**Kick-off memo: wooden artist's mannequin, small size**

Art shops and school suppliers want a small jointed wooden figure on a stand, for people who draw the human body. The user bends it into a pose, lets go and draws from it, or leaves it posed on the desk for months. We plan 100,000 a year.

**What it must do**
- Pose at the neck, waist, shoulders, elbows, wrists, hips, knees and ankles.
- Shoulders, elbows, hips and knees bend at least 80 degrees either way from straight, and wrists and ankles at least 50. The waist tilts at least 20 degrees each way, and the head at least 35 from the chest.
- Both feet can leave the ground at once.
- Every joint holds at least twice the worst torque from the weight beyond it. It does so through dry winters and damp summers, with no adjustment by the user.
- A push of 0.5 N or less at the hand or foot moves a straight limb.
- A 10 N tug on a hand or foot does no lasting harm.
- Upright, it stays standing on a drawing board tilted 8 degrees. On a level table it stays standing in any pose.
- From a metre away it reads as a body with a front and a back, not as a mechanism.

**Limits**
- Height upright, with stand: 180 to 225 mm.
- Mass with stand: 100 g at most.
- The stand covers no more than a 60 mm circle of desk.

**Who makes it**
We are a woodware firm with turning, milling, drilling, sanding, gluing and finishing under one roof. Around us are the usual suppliers of timber, moulded plastics, pressed and cast metal, wire goods, elastic, fasteners and plating.

# The design

## How stiff a joint may be

The leg sets the lower limit. It weighs about 9 g with its centre 45 mm from the hip, so held level it asks 0.09 N × 45 = 4 N mm. Twice that is 8 N mm. The arm sets the upper limit: 0.5 N at the wrist, 64 mm from the shoulder, gives 32 N mm. Every large limb joint must slip somewhere between 8 and 32 N mm, and stay there as the wood swells and shrinks.

Hinges clamped by screws could be set to that, but wood that shrinks a tenth of a millimetre lets a stiff clamp go. Elastic cord follows the wood, but it relaxes under constant pull, and this figure stays posed for months. Steel springs do both jobs. I let them pull wooden balls into wooden cups, where friction holds the pose.

## Where the stand takes hold

Pegging the feet to the stand fails twice. The feet could not lift, and the ankles would carry everything. About 55 g of figure, with its centre 100 mm above the ankle and leaning 10 degrees, asks 0.54 × 100 × 0.17 = 9 N mm, which is all that one ankle holds.

So a 3.5 mm steel rod carries the pelvis and the legs hang free, with the soles 2.6 mm above the base. The rod enters 4 mm behind the pelvis's axis, clear of the screw eye that anchors the spine. Its knurled ends press into 3.4 mm holes, 11 mm deep.

A tug sets the rod's thickness. With the base held, 10 N sideways on a foot acts at the hip, 98 mm above the base, and on a hand at the shoulder, 151 mm above it. A 2 mm rod would take 980 and 1510 N mm, or about 1250 and 1920 N/mm², and C45 stays bent from roughly 600. At 3.5 mm the tug on the hand asks 360.

The same tug presses the rod against the beech with 6 × 1510 / (3.5 × 11²) = 21 N/mm², and 1 more from the pull itself. Holes 8.5 mm deep would make that 37. Under a pin, beech with its grain lying flat gives way at about 50. The pelvis takes a third as much as the base.

The hips stand 17.6 mm apart, so that a thigh swinging back passes the rod by 0.25 mm.

## Bending past 80 degrees without springing back

The simplest joint is a bored ball with the spring running through it. In a 9.6 mm elbow ball with 4 mm holes, the mouths of ball and limb part at 2 × asin(2/4.8) = 49 degrees. That suits the waist and neck, not the limbs.

Hooking the spring to the ball's surface gives more swing, but at 80 degrees the hook sits 4.7 mm off the axis. A 6.7 N pull then turns the limb back with 32 N mm against about 10 of friction.

I therefore saw a slot past the ball's centre and put a screw across it, exactly through the centre. A wire link hangs on the screw and swings in the slot. The spring keeps its length at any angle, so nothing returns the limb. The limb is a bored strut, clamped between the balls at its ends.

The links are separate from the springs. Each has a head that swivels in the spring's coned end, so twisting a limb does not wind the spring up.

## Pulls and ball sizes

With friction taken as 0.3, a 12 mm hip ball needs 8 / (0.3 × 6) = 4.4 N. The leg springs have 32 active coils of 0.5 mm wire, 3.5 mm outside, stretched 9.4 mm at 0.74 N/mm: 6.9 N. The hip then holds 12.4 N mm. The arm springs have 19 active coils stretched 5.4 mm at 1.24 N/mm: 6.7 N. If the wood shrinks 0.2 mm, an arm loses 0.25 N.

The balls step down along each limb: shoulder 12.6 mm, elbow 9.6, wrist 8.5; hip 12, knee 10, ankle 8.5.

## Limbs that also twist

A slot allows one plane of bending, so the ball must turn to choose the plane. Elbow and knee balls have a spigot that swivels in the forearm or thigh. Two links share their screw: one swings in the slot, the other leaves through the spigot's bore.

## Joining limbs to the trunk

The shoulder balls face each other, so one spring across the chest seats both with 7.3 N. It runs 2.5 mm behind the spine and clears the spine's link by 0.35 mm and the coned end of the spine's spring by 0.2.

The hips swivel on upright, parallel axes and cannot share a spring. Each ball turns in a plug glued into the pelvis. A short spring on the plug pushes up a screw driven into the ball's spigot, with 7.25 N/mm × 1.6 mm = 11.6 N.

One upright spring, pulling 10.2 N, runs from a screw eye in the pelvis toward one in the head and clamps pelvis, waist ball, chest, neck ball and head. Each eye bears within 0.1 mm of its ball's centre, so tilting hardly changes the pull.

## Wood from the lathe

The figure is maple: pale, and close-grained enough for small screws. It stays bare, since wax or varnish would let the cups slip. The base is beech, turned from board so that its grain lies flat, and oiled darker.

At 100,000 a year, almost every wooden piece starts as a turned dowel with its grain along the axis. That asks for outlines of plain arcs, straight bores and rims that are not knife edges. The limbs' balls are turned, drilled (except at wrist and ankle) and parted in one chucking, then slotted and cross-drilled. Chest, pelvis, hands and feet each get one flat, milled in a single pass. The flats on chest and pelvis give the figure its front.

## Wire and bought parts

The links are bent and headed from annealed 23MnB4 wire, then hardened, because hard spring wire would not take the heading. The springs are coiled, and those that pull are then coned over the links' heads. Springs, links and rod are zinc plated. I buy twelve 1.7 × 6 mm tapping screws, two 1.7 × 14 mm and two screw eyes.

## Closing a figure that is always under tension

1. Cone the springs over their links.
2. Press the rod into base and pelvis, and drive the lower eye to a depth gauge.
3. Hook on the spine spring; thread on waist ball and chest.
4. Hook the upper eye to the spine link and pass the neck over it. Draw the eye 4 mm out, hold it in flat jaws and screw the head down onto them.
5. Pass the shoulder spring through the chest.
6. Build each limb from its elbow or knee outward. Draw the last link 4 mm out and clamp it on the cup's rim, fit the ball, drive the screw through the hook and let go. Glue on the feet, and close the upper arms on the shoulder balls in the same way.
7. Glue in the hip plugs with their balls, springs and screws, then close the thighs on them.

## Check against the brief

- **Height:** met, 119.5 + 24 + 33.5 + 29 = 206 mm, between 180 and 225.
- **Mass:** met, about 55 g of figure + 23 of base + 10 of rod = 88 g, where 100 is allowed. Wood a tenth denser would add 7.
- **Stand:** met, 53 mm across, against at most 60.
- **Bending:** met. Shoulders 96 degrees (about 92 straight up, where the arm meets the chest), elbows and knees 92, hips 91, all for 80 asked; wrists 72, ankles 70 one way and 61 the other, for 50; waist 27, for 20; head 45 (neck 25, head 20 more), for 35.
- **Both feet free:** met, as the rod carries the pelvis and the soles hang 2.6 mm above the base.
- **Holding twice the weight:** to be tested. The hip is lowest, at 12.4 / 4 = 3 times, if friction is 0.3.
- **Hold through the seasons:** to be tested; the springs lose little, but friction may change. Below 8 / (6.9 × 6) = 0.19 the hip would need a stronger leg spring.
- **Push to move:** to be tested, about 0.2 N.
- **10 N tug:** to be tested. With the base held, a sideways tug on a hand asks 360 N/mm² of the rod, which stays bent from roughly 600, and 22 N/mm² of the beech around it, which gives way at about 50. The joints are less sure. I expect springs to overstretch from about 13 N. At 10 N the knee can open (10 − 6.9) / 0.74 = 4.2 mm, more than its 3 mm spigot, and the shoulder also leaves its socket. Either may need guiding back, so this stays open. Before release, spigots and sockets must be made deeper than the joints open, 4.2 mm at the knee and (10 − 7.3) / 0.62 = 4.4 at the shoulder. The knee then also needs a longer link, to keep the thigh's spring clear of the spigot.
- **8 degree board:** to be tested, estimated to tip at about 15.
- **Level table, any pose:** to be tested, and thin. Both legs level leave about 9 degrees, and trunk and arms forward as well leave about 4. A 60 mm base would add about 2; I keep the smaller one so that the stand stays slight beside the figure, but if a sample tips, the base must grow to 60.
- **Reads as a body:** to be judged on samples. The springs are hidden, but slots and screw heads show close up.
- **100,000 a year:** to be tested on a pilot run, mainly the closing of the limbs.

One more weak spot comes with balls this small: the cross screws lie only about 3 mm from end grain, so splitting must be watched. If balls split on the pilot run, their 1.3 mm pilot holes must be widened.

design.py (build123d, millimetres) builds the pieces and their assembly, and ends with product, the parts list, where each made piece names the folder of its shop programs. Its other words: bodies: what moves as one, the first standing still; joins: how the copies of a body hold; joints: a tree, each at 0 in the pose drawn; stops: copies that meet at the end of a range; springs: their two ends; order: each copy with the way it comes from, and how far; show: about six seconds of the product at work; yearly: how many are made in a year; spec: the ratings, loads, sizes and flows of such a product.

FILE: design.py
"""Wooden artist's mannequin on a stand. Hidden springs pull balls into cups, and friction keeps the pose."""

from collections import namedtuple
from math import atan, degrees, dist, pi, radians, sin, sqrt, tan

from build123d import *


edge = 0.5  # rounding of the rims
lead_in = 0.3  # chamfer of rod and spigots

# Stand
base_d, base_h, base_chamfer = 53, 14.5, 2
rod_d, rod_behind = 3.5, 4  # the rod stands behind the legs, and a tug of 10 N on a hand doesn't bend it for good
rod_hole_d, rod_depth, rod_knurl_l = 3.4, 11, 9.5  # knurled press fit in base and pelvis

# Slotted balls: radius, radius of the neck, centre to the neck's end, width of the slot
# floor: centre to the slot's floor. Each is a true sphere on a neck, not an egg, so that its cup stays seated and passes a right angle
Ball = namedtuple("Ball", "r neck_r neck slot spigot_d bore_d floor spigot_l", defaults=(0, 0, 2, 3.5))
single_slot, double_slot = 0.9, 1.5  # for one link or two, with 0.3 of play; the knee's is as wide as the elbow's
shoulder = Ball(6.3, 4.6, 7.7, double_slot, spigot_d=7, bore_d=4, floor=3.3)
elbow = Ball(4.8, 3.4, 4.5, double_slot, spigot_d=5.2, bore_d=3.4, floor=2.4)
wrist = Ball(4.25, 3.5, 3, single_slot)
hip = Ball(6, 3.5, 7, single_slot, spigot_d=5)
knee = Ball(5, 3.4, 5.3, double_slot, spigot_d=5.2, bore_d=3.4, floor=2.4, spigot_l=3)  # the spigot ends short of the spring's full coils
ankle = Ball(4.25, 2.8, 4, single_slot, spigot_d=4)
neck_blend = 0.5
socket_depth, swivel_play, glue_play = 4, 0.2, 0.1
screw_d, screw_head_d, screw_head_h = 1.7, 3.2, 1.4  # pan-head tapping screw 1.7
short_l, long_l = 6, 14  # the cross screw of every ball, and the hip's pivot
screw_seat, counterbore_d = 2.7, 3.6  # the head's seat lies so far from the ball's centre
pilot_d, pilot_spare = 1.3, 0.5  # the screw bites both cheeks, so it can't draw the slot shut, and stops short of the floor

# Limbs: centre to centre, then (radius, distance from the first centre) of top, belly and foot, and the foot's rounding
Limb = namedtuple("Limb", "length top belly foot rounding", defaults=(edge,))
arm_l, leg_l = 32, 42.5
upper_arm = Limb(arm_l, (4.8, 5.1), (6.2, 13.5), (4.2, arm_l - 3.6))
forearm = Limb(arm_l, (4.2, elbow.neck), (5.4, 13), (4.3, arm_l - 2.7))
thigh = Limb(leg_l, (6.5, 3.9), (6.8, 11), (5.7, leg_l - knee.neck), 1.5)
shin = Limb(leg_l, (4.8, 3.6), (6.1, 14), (4.5, leg_l - 2.5))
limb_bore_d = 4

# Hand and foot: spindles with one flat, which lies off the axis and slopes toward it
hand_l, hand_r, hand_belly, hand_tip_r = 25, 3.9, 11, 0.6
palm_off, palm_slope = 4, 6.5
foot_l, foot_r, foot_belly = 28, 5.6, 14.5
heel_r, heel_round, toe_r, toe_round = 3.5, 2.5, 2.4, 2
sole_off, sole_slope = 3.8, 8
ankle_along, ankle_seat = 6, 6.4
ankle_seat_d = 6

# Pelvis, from its underside
pelvis_z, pelvis_h = 119.5, 21.5
pelvis_foot_r, pelvis_r, pelvis_belly, pelvis_top_r = 14.3, 14.6, 4, 10.6
pelvis_flat, pelvis_slope, hip_x = 9.5, 12, 8.8  # the thighs pass the rod by 0.25
waist_r, waist_show = 9.5, 2.5  # the cups end this far from the ball's centre
waist_z = pelvis_h + waist_show
waist_bore_d, spine_bore_d, neck_bore_d, bead_land = 11, 6.5, 6.2, 0.25

# Each hip ball swivels in a plug that is glued into the pelvis. A spring on the plug lifts a screw,
# which is driven into the ball's spigot to a depth gauge and turns with it
plug_d, plug_l, plug_hole_d, hip_room = 7, 6, 2, 13

# Chest, from the centre of the waist ball
chest_top, chest_r, chest_belly, chest_blend, chest_edge = 31, 18.2, 21, 16, 1.5
rib_r, rib_z, midriff_r, midriff_z, rib_blend, chest_foot_r = 15.5, 13, 11.4, 11, 2, 10.2
breast_off, breast_slope, breast_blend = 8.5, 24, 10
shoulder_x, shoulder_y, shoulder_z = 16.2, 2.5, 22  # behind the spine, so that the springs cross freely
shoulder_seat_d = 10
neck_r, neck_z = 6, chest_top + 2.5

# Head, from the centre of the neck
head_r, head_top, chin_r, chin_z = 10.2, 29, 5.5, 3.5

# Screw eyes of the spine. Each is driven to a depth gauge, so that its hook bears within 0.1 of the ball's centre
eye_wire, eye_r, eye_l, eye_plain, eye_thread_d, eye_pilot_d = 1.6, 1.8, 16.4, 5, 1.8, 1.4
eye_off = eye_r - eye_wire / 2 - 0.1
eye_depth = eye_off + eye_l + pilot_spare

# Springs: outside diameter, wire, active coils, free and fitted length
# Those that pull are coned down at both ends over the head of a link, which swivels there, so that no twist winds them up.
# The spine's needs only one link: its lower cone runs on into a hook of its own wire
Spring = namedtuple("Spring", "d wire coils free fitted")
cone_turns, cone_hole = 2, 1.6  # a cone gives as much as one full coil, and ends in a hole so many wires across
hook, waist_hook, neck_hook = 7.8, 5.2, 13  # from a ball's centre to the tip of the cone


def close_wound(d, wire, coils, fitted, own_hook=0):
    return Spring(d, wire, coils, (coils + 2 * cone_turns - 1) * wire + own_hook, fitted)


coil_d, coil_wire = 3.5, 0.5
arm_spring = close_wound(coil_d, coil_wire, 19, arm_l - 2 * hook)
leg_spring = close_wound(coil_d, coil_wire, 32, leg_l - 2 * hook)
shoulder_spring = close_wound(coil_d, coil_wire, 38, 2 * (shoulder_x + shoulder.neck - hook))
spine_spring = close_wound(6, 0.7, 10, neck_z - neck_hook, waist_hook)  # it ends below the shoulder spring
hip_spring = Spring(3.1, coil_wire, 5, 6.6, 5)  # it pushes

# Links, each an open hook with a head: wire, radius of the hook, slant of its back, head, and length from where it bears to the head
Link = namedtuple("Link", "wire r slant head_d length")
head_seat, link_head_h = 0.35, 0.35  # the head bears so far inside the cone's tip, and is so high
link = Link(0.6, 1.3, 20, 1.5, screw_d / 2 + hook + head_seat)
spine_link = Link(0.8, 1.8, 35, 2, neck_hook + head_seat)
spine_hook = Link(spine_spring.wire, 1.6, 35, 2, waist_hook)
link_aside = 0.35  # where two links share a screw

upward = (Align.CENTER, Align.CENTER, Align.MIN)


def meets(r, side):
    """Where a ball of radius r meets a bore of radius side, or a face that far from its centre."""
    return sqrt(r * r - side * side)


def bow(point, crest):
    """Radius of the arc through point that runs parallel to the axis at crest."""
    return dist(point, crest) ** 2 / (2 * (crest[0] - point[0]))


def section(points, rounded=()):
    """An outline, anticlockwise through (r, z). A third number is the radius of the arc that ends there,
    negative if it is hollow. rounded: (corner, radius) for each fillet."""
    with BuildSketch() as sketch:
        with BuildLine():
            for a, b in zip(points, points[1:] + points[:1]):
                if len(b) == 3:
                    RadiusArc(a[:2], b[:2], -b[2])
                else:
                    Line(a[:2], b)
        make_face()
        for corner, radius in rounded:
            fillet(sketch.vertices().sort_by_distance(corner)[0], radius)
    return sketch.sketch


def turned(half_section):
    with BuildPart() as part:
        with BuildSketch(Plane.YZ):
            add(half_section)
        revolve(axis=Axis.Z)
    return part.part


def drill_point(d):
    return d / 2 / tan(radians(118 / 2))


def drilled(d, depth):
    """What a drill takes out, from the origin down."""
    return turned(section([(0, 0), (0, -depth - drill_point(d)), (d / 2, -depth), (d / 2, 0)]))


def base_section():
    r = base_d / 2
    return section([(0, 0), (r, 0), (r, base_h - base_chamfer), (r - base_chamfer, base_h), (0, base_h)], [((r, 0), edge)])


def make_base():
    with BuildPart() as part:
        add(turned(base_section()))
        with Locations((0, 0, base_h)):
            add(drilled(rod_hole_d, rod_depth), mode=Mode.SUBTRACT)
    return part.part


rod_l = pelvis_z - base_h + 2 * rod_depth


def make_rod():
    with BuildPart() as part:
        Cylinder(rod_d / 2, rod_l, align=upward)
        chamfer(part.edges().filter_by(GeomType.CIRCLE), lead_in)
    return part.part


pelvis_floor = waist_z - waist_r - 0.5  # relief under the cup
pelvis_front = Pos(Y=-pelvis_flat) * Rot(X=90 + pelvis_slope)
hip_sockets = [Pos(X=x) * Rot(X=180) for x in (-hip_x, hip_x)]
rod_socket = Pos(Y=rod_behind) * Rot(X=180)


def pelvis_section():
    bore, foot, crest, top = spine_bore_d / 2, (pelvis_foot_r, 0), (pelvis_r, pelvis_belly), (pelvis_top_r, pelvis_h)
    cup = [(meets(waist_r, waist_show), pelvis_h), (bore, waist_z - meets(waist_r, bore), -waist_r), (bore, pelvis_floor), (0, pelvis_floor)]
    return section([(0, 0), foot, crest, (*top, bow(top, crest)), *cup], [(top, edge), (foot, edge)])


def make_pelvis():
    with BuildPart() as part:
        add(turned(pelvis_section()))
        split(bisect_by=Plane(pelvis_front), keep=Keep.BOTTOM)
        with Locations(hip_sockets):
            add(drilled(plug_d + glue_play, plug_l), mode=Mode.SUBTRACT)
            add(drilled(limb_bore_d, hip_room), mode=Mode.SUBTRACT)
        with Locations(rod_socket):
            add(drilled(rod_hole_d, rod_depth), mode=Mode.SUBTRACT)
        with Locations((0, 0, waist_z)):
            add(drilled(eye_pilot_d, eye_depth), mode=Mode.SUBTRACT)
    return part.part


def plug_section():
    r, socket, hole = plug_d / 2, (hip.spigot_d + swivel_play) / 2, plug_hole_d / 2
    return section([(socket, 0), (r, 0), (r, plug_l), (hole, plug_l), (hole, socket_depth), (socket, socket_depth)])


def make_hip_plug():
    return turned(plug_section())


def bead_section(r, bore_d):
    bore, land = bore_d / 2, bore_d / 2 + bead_land
    z = meets(r, land)
    return section([(bore, -z), (land, -z), (land, z, r), (bore, z)])


def make_waist_ball():
    return turned(bead_section(waist_r, waist_bore_d))


def make_neck():
    return turned(bead_section(neck_r, neck_bore_d))


shoulder_seats = [Pos(side * shoulder_x, shoulder_y, shoulder_z) * Rot(Y=side * 90) for side in (-1, 1)]


def chest_section():
    bore = spine_bore_d / 2
    foot, midriff, rib, crest, top = (chest_foot_r, waist_show), (midriff_r, midriff_z), (rib_r, rib_z), (chest_r, chest_belly), (chest_r, chest_top)
    waist_cup = [(bore, meets(waist_r, bore)), (meets(waist_r, waist_show), waist_show, -waist_r)]
    neck_cup = [(meets(neck_r, neck_z - chest_top), chest_top), (bore, neck_z - meets(neck_r, bore), -neck_r)]
    return section([*waist_cup, foot, midriff, rib, crest, top, *neck_cup],
                   [(foot, edge), (midriff, rib_blend), (rib, rib_blend), (crest, chest_blend), (top, chest_edge)])


def breast_section():
    """What is cut from the chest's front, in (y, z): a slanted flat whose blend runs out over the top."""
    front, corner = -chest_r - 1, (-breast_off, chest_top + 0.1)
    low = (front, corner[1] - (corner[0] - front) / tan(radians(breast_slope)))
    return section([low, corner, (0, corner[1]), (0, chest_top + 1), (front, chest_top + 1)], [(corner, breast_blend)])


def make_chest():
    with BuildPart() as part:
        add(turned(chest_section()))
        with BuildSketch(Plane.YZ):
            add(breast_section())
        extrude(amount=chest_r + 1, both=True, mode=Mode.SUBTRACT)
        with Locations(shoulder_seats):
            Cylinder(shoulder_seat_d / 2, socket_depth, align=upward, mode=Mode.SUBTRACT)
            Cylinder((shoulder.spigot_d + swivel_play) / 2, 2 * socket_depth, mode=Mode.SUBTRACT)
        with Locations((0, shoulder_y, shoulder_z)):
            Cylinder(limb_bore_d / 2, 2 * chest_r, rotation=(0, 90, 0), mode=Mode.SUBTRACT)
    return part.part


head_floor = neck_r + 0.5  # relief over the cup


def head_section():
    bore, chin, crest = limb_bore_d / 2, (chin_r, chin_z), (head_r, head_top - head_r)
    cup = [(0, head_floor), (bore, head_floor), (bore, meets(neck_r, bore)), (meets(neck_r, chin_z), chin_z, -neck_r)]
    return section([*cup, chin, (*crest, bow(chin, crest)), (0, head_top, head_r)], [(chin, edge)])


def make_head():
    with BuildPart() as part:
        add(turned(head_section()))
        add(drilled(eye_pilot_d, eye_depth), rotation=(180, 0, 0), mode=Mode.SUBTRACT)
    return part.part


def limb_section(limb, first, last):
    """A bored barrel. Each end is cupped for its ball, or has a socket for the spigot of the elbow or knee."""
    bore, top, foot = limb_bore_d / 2, limb.top[1], limb.foot[1]
    if first is elbow:
        r = (first.spigot_d + swivel_play) / 2
        start = [(bore, top + socket_depth), (r, top + socket_depth), (r, top)]
    else:
        start = [(bore, meets(first.r, bore)), (meets(first.r, top), top, -first.r)]
    if last is knee:
        r = (last.spigot_d + swivel_play) / 2
        end = [(r, foot), (r, foot - socket_depth), (bore, foot - socket_depth)]
    else:
        end = [(meets(last.r, limb.length - foot), foot), (bore, limb.length - meets(last.r, bore), -last.r)]
    barrel = [limb.top, (*limb.belly, bow(limb.top, limb.belly)), (*limb.foot, bow(limb.foot, limb.belly))]
    return section(start + barrel + end, [(limb.top, edge), (limb.foot, limb.rounding)])


def make_upper_arm():
    return turned(limb_section(upper_arm, shoulder, elbow))


def make_forearm():
    return turned(limb_section(forearm, elbow, wrist))


def make_thigh():
    return turned(limb_section(thigh, hip, knee))


def make_shin():
    return turned(limb_section(shin, knee, ankle))


def ball_section(ball):
    r, end = ball.spigot_d / 2, -ball.neck - ball.spigot_l
    spigot = [(0, end), (r - lead_in, end), (r, end + lead_in), (r, -ball.neck)]
    root = (ball.neck_r, -meets(ball.r, ball.neck_r))
    return section([*spigot, (ball.neck_r, -ball.neck), root, (0, ball.r, ball.r)], [(root, neck_blend)])


def spigot_end(ball):
    return Pos(Z=-ball.neck - ball.spigot_l) * Rot(X=180)


def link_hole_depth(ball):
    return ball.neck + ball.spigot_l - ball.floor


def slotted(half_section, ball):
    """The slot opens toward +Z and the screw crosses it from +X. A second link leaves through the spigot's bore."""
    with BuildPart() as part:
        add(turned(half_section))
        with Locations((0, 0, -ball.floor)):
            Box(ball.slot, 3 * ball.r, 2 * ball.r, align=upward, mode=Mode.SUBTRACT)
        with Locations(Plane.YZ.offset(screw_seat)):
            Cylinder(counterbore_d / 2, ball.r, align=upward, mode=Mode.SUBTRACT)
            add(drilled(pilot_d, short_l + pilot_spare - drill_point(pilot_d)), mode=Mode.SUBTRACT)
        if ball.bore_d:
            with Locations(spigot_end(ball)):
                add(drilled(ball.bore_d, link_hole_depth(ball)), mode=Mode.SUBTRACT)
    return part.part


def make_shoulder_ball():
    return slotted(ball_section(shoulder), shoulder)


def make_elbow_ball():
    return slotted(ball_section(elbow), elbow)


pivot_z = plug_l + hip_spring.fitted  # of the long screw's head, above the pelvis's underside
pivot_depth = long_l - pivot_z + hip.spigot_l + pilot_spare


def make_hip_ball():
    with BuildPart() as part:
        add(slotted(ball_section(hip), hip))
        with Locations(spigot_end(hip)):
            add(drilled(pilot_d, pivot_depth), mode=Mode.SUBTRACT)
    return part.part


def make_knee_ball():
    return slotted(ball_section(knee), knee)


def make_ankle_ball():
    return slotted(ball_section(ankle), ankle)


palm = Pos(Y=palm_off) * Rot(X=-90 - palm_slope)


def hand_section():
    tip, crest, root = (hand_tip_r, -hand_l), (hand_r, -hand_belly), (wrist.neck_r, -meets(wrist.r, wrist.neck_r))
    return section([(0, -hand_l), tip, (*crest, bow(tip, crest)), (*root, bow(root, crest)), (0, wrist.r, wrist.r)], [(root, neck_blend)])


def make_hand():
    with BuildPart() as part:
        add(slotted(hand_section(), wrist))
        with BuildSketch(Plane(palm)):
            with Locations((0, wrist.neck)):
                Rectangle(3 * hand_r, hand_l, align=(Align.CENTER, Align.MIN))
        extrude(amount=hand_r, mode=Mode.SUBTRACT)
    return part.part


sole = Pos(Y=-sole_off) * Rot(X=-90 - sole_slope)
ankle_socket = sole * Pos(0, -ankle_along, ankle_seat) * Rot(Z=180)


def foot_section():
    heel, crest, toe = (heel_r, 0), (foot_r, foot_belly), (toe_r, foot_l)
    return section([(0, 0), heel, (*crest, bow(heel, crest)), (*toe, bow(toe, crest)), (0, foot_l)], [(heel, heel_round), (toe, toe_round)])


def make_foot():
    with BuildPart() as part:
        add(turned(foot_section()))
        split(bisect_by=Plane(sole))
        with Locations(ankle_socket):
            Cylinder(ankle_seat_d / 2, foot_r, align=upward, mode=Mode.SUBTRACT)
            add(drilled(ankle.spigot_d + glue_play, socket_depth), mode=Mode.SUBTRACT)
    return part.part


def link_path(size):
    """From the tip, round the hook, which bears at the origin, up its slanted back onto the axis, and along the shank."""
    centre = size.r - size.wire / 2
    with BuildLine(Plane.YZ) as path:
        Line((-size.r, centre + size.wire), (-size.r, centre))
        bend = CenterArc((0, centre), size.r, 180, 180 + size.slant)
        crook = (0, centre + size.r / sin(radians(size.slant)))
        FilletPolyline(bend @ 1, crook, (0, size.length + link_head_h), radius=size.r)
    return path.wire()


def wire_link(size):
    path = link_path(size)
    with BuildPart() as part:
        with BuildSketch(Plane(path @ 0, z_dir=path % 0)):
            Circle(size.wire / 2)
        sweep(path=path)
        with Locations((0, 0, size.length)):
            Cylinder(size.head_d / 2, link_head_h, align=upward)
    return part.part


def make_link():
    return wire_link(link)


def make_spine_link():
    return wire_link(spine_link)


def coil(spring):
    with BuildPart() as part:
        with BuildSketch():
            Circle(spring.d / 2)
            Circle(spring.d / 2 - spring.wire, mode=Mode.SUBTRACT)
        extrude(amount=spring.fitted)
    return part.part


def coned(spring):
    hole, cone, end = cone_hole * spring.wire / 2, cone_turns * spring.wire, spring.fitted
    wall = pi / 4 * spring.wire ** 2 * (spring.coils - 0.5) / (end - cone)
    bore, tip = (spring.d - spring.wire - wall) / 2, hole + spring.wire
    return turned(section([(hole, 0), (tip, 0), (bore + wall, cone), (bore + wall, end - cone), (tip, end), (hole, end), (bore, end - cone), (bore, cone)]))


def make_arm_spring():
    return coned(arm_spring)


def make_leg_spring():
    return coned(leg_spring)


def make_shoulder_spring():
    return coned(shoulder_spring)


def make_spine_spring():
    with BuildPart() as part:
        add(wire_link(spine_hook))
        with Locations((0, 0, waist_hook)):
            add(coned(spine_spring._replace(fitted=spine_spring.fitted - waist_hook)))
    return part.part


def make_hip_spring():
    return coil(hip_spring)


def make_screw(length):
    r, head, point, recess = screw_d / 2, screw_head_d / 2, 1.4, (1.8, 0.4)
    with BuildPart() as part:
        add(turned(section([(0, -length), (0.15, -length), (r, point - length), (r, 0), (head, 0), (head, 0.8), (1.1, screw_head_h, 1), (0, screw_head_h)])))
        with BuildSketch(Plane.XY.offset(screw_head_h)):
            Rectangle(*recess)
            Rectangle(*recess, rotation=90)
        extrude(amount=-screw_head_h / 2, mode=Mode.SUBTRACT)
    return part.part


def make_screw_eye():
    r, wire = eye_thread_d / 2, eye_wire / 2
    with BuildPart() as part:
        Torus(eye_r, wire, rotation=(0, 90, 0))
        add(turned(section([(0, eye_r), (wire / 2, eye_r), (wire, eye_r + eye_wire), (r, eye_plain), (r, eye_l - eye_thread_d), (0, eye_l)])))
    return part.part


# The pose, in degrees; right side first. A limb has six angles: swivel and bend at each of its three balls.
chest_pose, nod = (6, -5, -4), (16, 2, 0)  # the neck nods on the chest, and the head as much on the neck
arm_poses = (151, -95, 3, -81, 206, 3), (42, -13, 270, -13, 115, -1)
leg_poses = (0, 0, -105, -5, 125, 0), (180, 0, -172, 1, -30, 0)  # both hip screws face outward


def posed(root, pose, length):
    """The six places along an arm or leg, before and after each ball: Z runs along the limb and X along the screw."""
    places = [root]
    for step, swivel, bend in zip((0, length, length), pose[::2], pose[1::2]):
        places.append(places[-1] * Pos(Z=step) * Rot(Z=swivel))
        places.append(places[-1] * Rot(X=bend))
    return places[1:]


def hung(aside=0):
    """Where a link bears on its cross screw; its head stays on the limb's axis."""
    return Pos(X=aside) * Rot(Y=-degrees(atan(aside / hook))) * Pos(Z=-screw_d / 2)


back, quarter, hooked, screwed = Rot(X=180), Rot(Z=90), Pos(Z=hook), Rot(Y=90) * Pos(Z=screw_seat)
alone, near, far = hung(), hung(link_aside), hung(-link_aside)
pelvis_at = Pos(0, -rod_behind, pelvis_z)
waist_at = pelvis_at * Pos(Z=waist_z)
chest_at = waist_at * Rot(*chest_pose)
nape_at = chest_at * Pos(Z=neck_z)
plugs = [pelvis_at * Pos(X=x) for x in (-hip_x, hip_x)]
neck_at = nape_at * Rot(*nod)
head_at = neck_at * Rot(*nod)
arms = [posed(chest_at * seat * Pos(Z=shoulder.neck), pose, arm_l) for seat, pose in zip(shoulder_seats, arm_poses)]
legs = [posed(plug * Pos(Z=-hip.neck) * Rot(Y=180), pose, leg_l) for plug, pose in zip(plugs, leg_poses)]

if __name__ == "__main__":
    limb_link = make_link()
    assembly = Compound(children=[
        Location() * make_base(),  # Base-1
        Pos(Z=base_h - rod_depth) * make_rod(),  # Rod-1
        pelvis_at * make_pelvis(),  # Pelvis-1
        chest_at * make_waist_ball(),  # Waist ball-1
        chest_at * make_chest(),  # Chest-1
        neck_at * make_neck(),  # Neck-1
        head_at * make_head(),  # Head-1
        *[a[0] * make_shoulder_ball() for a in arms],  # Shoulder ball
        *[a[1] * make_upper_arm() for a in arms],  # Upper arm
        *[a[3] * back * make_elbow_ball() for a in arms],  # Elbow ball
        *[a[3] * make_forearm() for a in arms],  # Forearm
        *[a[5] * back * make_hand() for a in arms],  # Hand
        *[plug * make_hip_plug() for plug in plugs],  # Hip plug
        *[g[0] * make_hip_ball() for g in legs],  # Hip ball
        *[g[1] * make_thigh() for g in legs],  # Thigh
        *[g[2] * make_knee_ball() for g in legs],  # Knee ball
        *[g[3] * make_shin() for g in legs],  # Shin
        *[g[5] * back * make_ankle_ball() for g in legs],  # Ankle ball
        *[g[5] * back * Pos(Z=-ankle.neck) * ankle_socket.inverse() * make_foot() for g in legs],  # Foot
        *[a[k] * screwed * make_screw(short_l) for a in arms for k in (0, 3, 5)],  # Short screw
        *[g[k] * screwed * make_screw(short_l) for g in legs for k in (0, 2, 5)],  # Short screw
        *[plug * Pos(Z=pivot_z) * make_screw(long_l) for plug in plugs],  # Long screw
        *[plug * Pos(Z=plug_l) * make_hip_spring() for plug in plugs],  # Hip spring
        *[place * limb_link for a in arms for place in (a[0] * back * far, a[1] * near, a[2] * back * near, a[3] * far, a[4] * back * alone)],  # Link
        *[place * limb_link for g in legs for place in (g[1] * alone, g[2] * back * far, g[3] * near, g[4] * back * alone)],  # Link
        *[a[k] * hooked * make_arm_spring() for k in (1, 3) for a in arms],  # Arm spring
        *[g[k] * hooked * make_leg_spring() for k in (1, 3) for g in legs],  # Leg spring
        arms[0][0] * back * hooked * make_shoulder_spring(),  # Shoulder spring-1
        *[place * Pos(Z=eye_off) * make_screw_eye() for place in (waist_at * quarter * back, head_at)],  # Screw eye
        chest_at * make_spine_spring(),  # Spine spring-1
        nape_at * quarter * back * make_spine_link(),  # Spine link-1
    ])

# How far each joint bends or tilts from straight, in degrees, until wood meets wood
bends = {"shoulder": (-96, 96), "elbow": (-92, 92), "wrist": (-72, 72), "hip": (-91, 91), "knee": (-92, 92), "ankle": (-70, 61)}
leg_in, leg_out = 42, 185  # a level leg swings in to the other hip, and out and back to the rod

waist_tilt, neck_tilt, head_tilt = 27, 25, 20  # the cups still lie wholly on their balls, and the eyes clear the bores
eye_turn = 15  # the play of a hook in its eye; further on, the link swivels in its spring
slot_lean = 1  # degrees across the slot, from the link's play; the spring gives a little further


def point(place, z=0):
    return list((place * Pos(Z=z)).position)


def along(place):
    return list(place.z_axis.direction)


def across(place):
    return list(place.x_axis.direction)


def put(copy, way, travel=15):
    return {"put": [copy], "from": way, "travel": travel}


bodies, joints, stops, springs, order = {"stand": []}, [], [], [], []
joins = [["Rod-1", "Base-1", "press"], ["Rod-1", "Pelvis-1", "press"]]


def ball_joint(name, on, place, pose, tilt, copies, pair):
    """It moves in a cone, so a pose that leans forward leaves less to the side."""
    side, fore = (round(meets(tilt, angle)) for angle in pose[:2])
    limits = {"tilt": [-side - pose[1], side - pose[1]], "lean": [pose[0] - fore, pose[0] + fore], "turn": [-eye_turn, eye_turn]}
    joints.append({"name": name, "type": "ball", "on": on, "moves": name, "at": point(place), "axis": along(place), "range": limits, "holds_by": pair})
    bodies[name] = copies


def chain(side, on, rows):
    """One joint and one body a row: name, place, angle as posed, copies, the pair whose friction holds it, what moves first,
    and the two that meet at the ends of a bend, unless that pair does."""
    for name, place, angle, copies, pair, first, *meet in rows:
        joint = {"name": f"{side} {name}", "type": "hinge", "on": on, "moves": f"{side} {name}", "at": point(place), "axis": along(place), "holds_by": pair, "after": first}
        if name in bends:
            play, bend = [-slot_lean, slot_lean], [end - angle for end in bends[name]]
            joint.update(type="ball", axis=across(place), range={"tilt": play, "lean": play, "turn": bend})  # it bends about its screw
            stops.extend({"joint": f"{side} {name}.turn", "at": end, "between": meet or pair} for end in bend)
        if name == "leg swing":
            joint.update(range=[-leg_in, leg_out] if side == "right" else [-leg_out, leg_in])
        joints.append(joint)
        on = joint["moves"]
        bodies[on] = copies


def spring(copy, links, first, last, place, size):
    """A spring between two bodies. It gets its links, and is coned over their heads, before it goes in."""
    springs.append({"copy": copy, "from": [first, point(place)], "to": [last, point(place, size.fitted)]})
    steps = [{"put": links[:1]}, put(copy, along(place)), {"put": links[1:], "in_place": "threaded"}]
    order.append({"group": f"linked {copy}", "steps": steps})
    return f"@linked {copy}"


# The spine tilts on the pelvis; chest and head turn all round it. The waist ball may slip in either cup
ball_joint("waist", "stand", chest_at, chest_pose, waist_tilt, ["Waist ball-1", "Spine spring-1"], ["Waist ball-1", "Pelvis-1"])
chain("chest", "waist", [("turn", chest_at, 0, ["Chest-1", "Shoulder spring-1"], ["Chest-1", "Waist ball-1"], {})])
chain("head", "chest turn", [("turn", nape_at, 0, ["Spine link-1"], ["Neck-1", "Chest-1"], {})])
ball_joint("neck", "head turn", neck_at, nod, neck_tilt, ["Neck-1"], ["Neck-1", "Chest-1"])
ball_joint("head", "neck", head_at, nod, head_tilt, ["Head-1", "Screw eye-2"], ["Head-1", "Neck-1"])
springs.append({"copy": "Spine spring-1", "from": ["stand", point(chest_at)], "to": ["head turn", point(chest_at, spine_spring.fitted)]})
yoke = spring("Shoulder spring-1", ["Link-1", "Link-6"], "right arm swing", "left arm swing", arms[0][0] * back * hooked, shoulder_spring)

# The rod is pressed, in a guide, into the base and the bare pelvis. The spine link comes captive in its spring, and is listed
# where the upper eye is hooked on it. That eye is drawn 4 mm past its place, out of the neck, and its ring is held in flat jaws
# 2.5 thick, onto which the head is screwed down: they are its depth gauge. The shoulder spring goes in afterwards, behind the link's shank
spine, neck_dip = along(chest_at), 10  # the neck is tipped so far to pass over the eye
figure = [{"put": ["Base-1"]}, put("Rod-1", [0, 0, 1]), put("Pelvis-1", [0, 0, 1]), put("Screw eye-1", [0, 0, 1], 20),
          {"put": ["Spine spring-1"], "in_place": "threaded"}, put("Waist ball-1", spine, 45), put("Chest-1", spine, 40),
          put("Screw eye-2", spine), {"put": ["Spine link-1"], "in_place": "threaded"},
          {**put("Neck-1", along(neck_at * Rot(X=neck_dip)), 25), "turn": {"at": point(neck_at), "axis": across(neck_at), "angle": neck_dip}},
          put("Head-1", along(head_at), 20), put(yoke, along(arms[0][0]), 50)]

# To close a limb, its last link is drawn 4 mm past its place and clamped by the shank on the cup's rim, so that its hook is slack.
# The ball goes on until the hook meets the slot's floor, the screw's point finds the hook, and the clamp is let go.
# The shoulder spring is held by a blade between its coils. A hook's mouth also passes a screw that is already in
for n, side, a, pose in zip((1, 2), ("right", "left"), arms, arm_poses):
    ball, upper, middle, lower, hand = (f"{name}-{n}" for name in ("Shoulder ball", "Upper arm", "Elbow ball", "Forearm", "Hand"))
    links, coils = [f"Link-{5 * (n - 1) + k}" for k in range(1, 6)], (f"Arm spring-{n}", f"Arm spring-{n + 2}")
    screws = [f"Short screw-{3 * (n - 1) + k}" for k in range(1, 4)]
    unfolded, outstretched = {"right elbow.turn": -arm_poses[0][3]}, {f"{side} shoulder.turn": -pose[1]}
    chain(side, "chest turn", [
        ("arm swing", a[0], pose[0], [ball, screws[0], links[0]], [ball, "Chest-1"], outstretched),
        ("shoulder", a[1], pose[1], [upper, links[1], coils[0]], [upper, ball], unfolded),
        ("arm twist", a[2], pose[2], [links[2]], [upper, middle], outstretched),
        ("elbow", a[3], pose[3], [middle, screws[1], links[3]], [upper, middle], {}),
        ("forearm twist", a[4], pose[4], [lower, links[4], coils[1]], [lower, middle], {}),
        ("wrist", a[5], pose[5], [hand, screws[2]], [lower, hand], outstretched)])
    above = spring(coils[0], links[1:3], f"{side} shoulder", f"{side} arm twist", a[1] * hooked, arm_spring)
    below = spring(coils[1], links[3:], f"{side} elbow", f"{side} forearm twist", a[3] * hooked, arm_spring)
    order.append({"group": f"{side} arm", "steps": [
        {"put": [middle]}, put(below, along(a[3])), put(above, along(a[1] * back)), put(screws[1], across(a[3])),
        put(lower, along(a[3]), 40), put(hand, along(a[5])), put(screws[2], across(a[5])), put(upper, along(a[1] * back), 40)]})
    figure += [put(ball, along(a[0])), put(f"@{side} arm", along(a[1])), put(screws[0], across(a[0]))]

for n, side, g, pose, seat in zip((1, 2), ("right", "left"), legs, leg_poses, plugs):
    ball, upper, middle, lower, last, foot = (f"{name}-{n}" for name in ("Hip ball", "Thigh", "Knee ball", "Shin", "Ankle ball", "Foot"))
    plug, pusher, pivot = (f"{name}-{n}" for name in ("Hip plug", "Hip spring", "Long screw"))
    links, coils = [f"Link-{10 + 4 * (n - 1) + k}" for k in range(1, 5)], (f"Leg spring-{n}", f"Leg spring-{n + 2}")
    screws = [f"Short screw-{6 + 3 * (n - 1) + k}" for k in range(1, 4)]
    lifted = {f"{side} hip.turn": 90 if side == "right" else -90}
    chain(side, "stand", [
        ("leg swing", g[0], pose[0], [ball, screws[0], pivot], [ball, plug], lifted),
        ("hip", g[1], pose[1], [upper, links[0], coils[0]], [upper, ball], {}, upper, "Pelvis-1"),
        ("knee twist", g[2], pose[2], [middle, screws[1], links[1]], [upper, middle], lifted),
        ("knee", g[3], pose[3], [lower, links[2], coils[1]], [lower, middle], lifted),
        ("foot twist", g[4], pose[4], [links[3]], [lower, last], lifted),
        ("ankle", g[5], pose[5], [last, foot, screws[2]], [lower, last], lifted, lower, foot)])
    above = spring(coils[0], links[:2], f"{side} hip", f"{side} knee twist", g[1] * hooked, leg_spring)
    below = spring(coils[1], links[2:], f"{side} knee", f"{side} foot twist", g[3] * hooked, leg_spring)
    springs.append({"copy": pusher, "from": ["stand", point(seat, plug_l)], "to": [f"{side} leg swing", point(seat, pivot_z)]})
    joins += [[plug, "Pelvis-1", "glue"], [last, foot, "glue"]]
    order.append({"group": f"{side} hip", "steps": [{"put": [ball]}, *(put(copy, [0, 0, 1]) for copy in (plug, pusher, pivot))]})
    order.append({"group": f"{side} leg", "steps": [
        {"put": [middle]}, put(above, along(g[1] * back)), put(below, along(g[3])), put(screws[1], across(g[2])), put(lower, along(g[3]), 50),
        put(last, along(g[5])), put(screws[2], across(g[5])), put(foot, along(g[5])), put(upper, along(g[1] * back), 50)]})
    figure += [put(f"@{side} hip", [0, 0, -1]), {"put": [f"@{side} leg"], "path": [[0, 0, thigh.top[1] - hip.r - 0.1], [0, -40, 0]]}, put(screws[0], across(g[0]))]
order += figure

upright = {"waist.lean": chest_pose[0], "waist.tilt": -chest_pose[1], "neck.lean": nod[0], "head.lean": nod[0], "right shoulder.turn": 90, "right elbow.turn": 70}
marching = {"left hip.turn": -90, "left knee.turn": -90, "left ankle.turn": -20, "right hip.turn": -20,
            "left shoulder.turn": 75, "left elbow.turn": 60, "right shoulder.turn": 165, "right elbow.turn": 10, "chest turn": -20}
kicking = {"left leg swing": -80, "left hip.turn": -60, "left knee.turn": 0, "left ankle.turn": 0, "right hip.turn": 0,
           "left shoulder.turn": -55, "left elbow.turn": 20, "left wrist.turn": 35, "right shoulder.turn": 80, "chest turn": 15}


def made(names, material, finish, **more):
    return {name: {"folder": name.lower().replace(" ", "_"), "material": material, "finish": finish, **more} for name in names.split(", ")}


product = {
    "name": "Wooden artist's mannequin",
    "yearly": 100000,
    "pieces": {
        **made("Pelvis, Waist ball, Chest, Neck, Head, Shoulder ball, Upper arm, Elbow ball, Forearm, Hand", "maple", "maple"),
        **made("Hip plug, Hip ball, Thigh, Knee ball, Shin, Ankle ball, Foot", "maple", "maple"),
        **made("Base", "beech", "teak"),
        **made("Rod", "steel C45", "zinc steel"),
        **made("Link, Spine link", "bolt steel 23MnB4", "zinc steel"),
        **made("Hip spring", "spring steel", "zinc steel"),
        **made("Arm spring, Leg spring, Shoulder spring, Spine spring", "spring steel", "zinc steel", set=True),
        # The screws are brass-plated steel
        "Long screw": {"bought": f"TAPPING {screw_d}x{long_l}", "finish": "brass"},
        "Short screw": {"bought": f"TAPPING {screw_d}x{short_l}", "finish": "brass"},
        "Screw eye": {"bought": "screw eye 1.8 x 19, wire 1.6", "material": "steel", "finish": "zinc steel", "grams": 0.4,
                      "threads": [{"male": True, "d": eye_thread_d, "pitch": -0.8, "from": [0, 0, eye_plain], "to": [0, 0, eye_l]}]}},
    "bodies": bodies,
    "joins": joins,
    "joints": joints,
    "stops": stops,
    "springs": springs,
    "order": order,
    "show": [{"move": move, "seconds": 1.5} for move in (upright, marching, kicking, dict.fromkeys(upright | marching | kicking, 0))],
    "spec": {"size": [None, None, 200], "grams": 90},
}
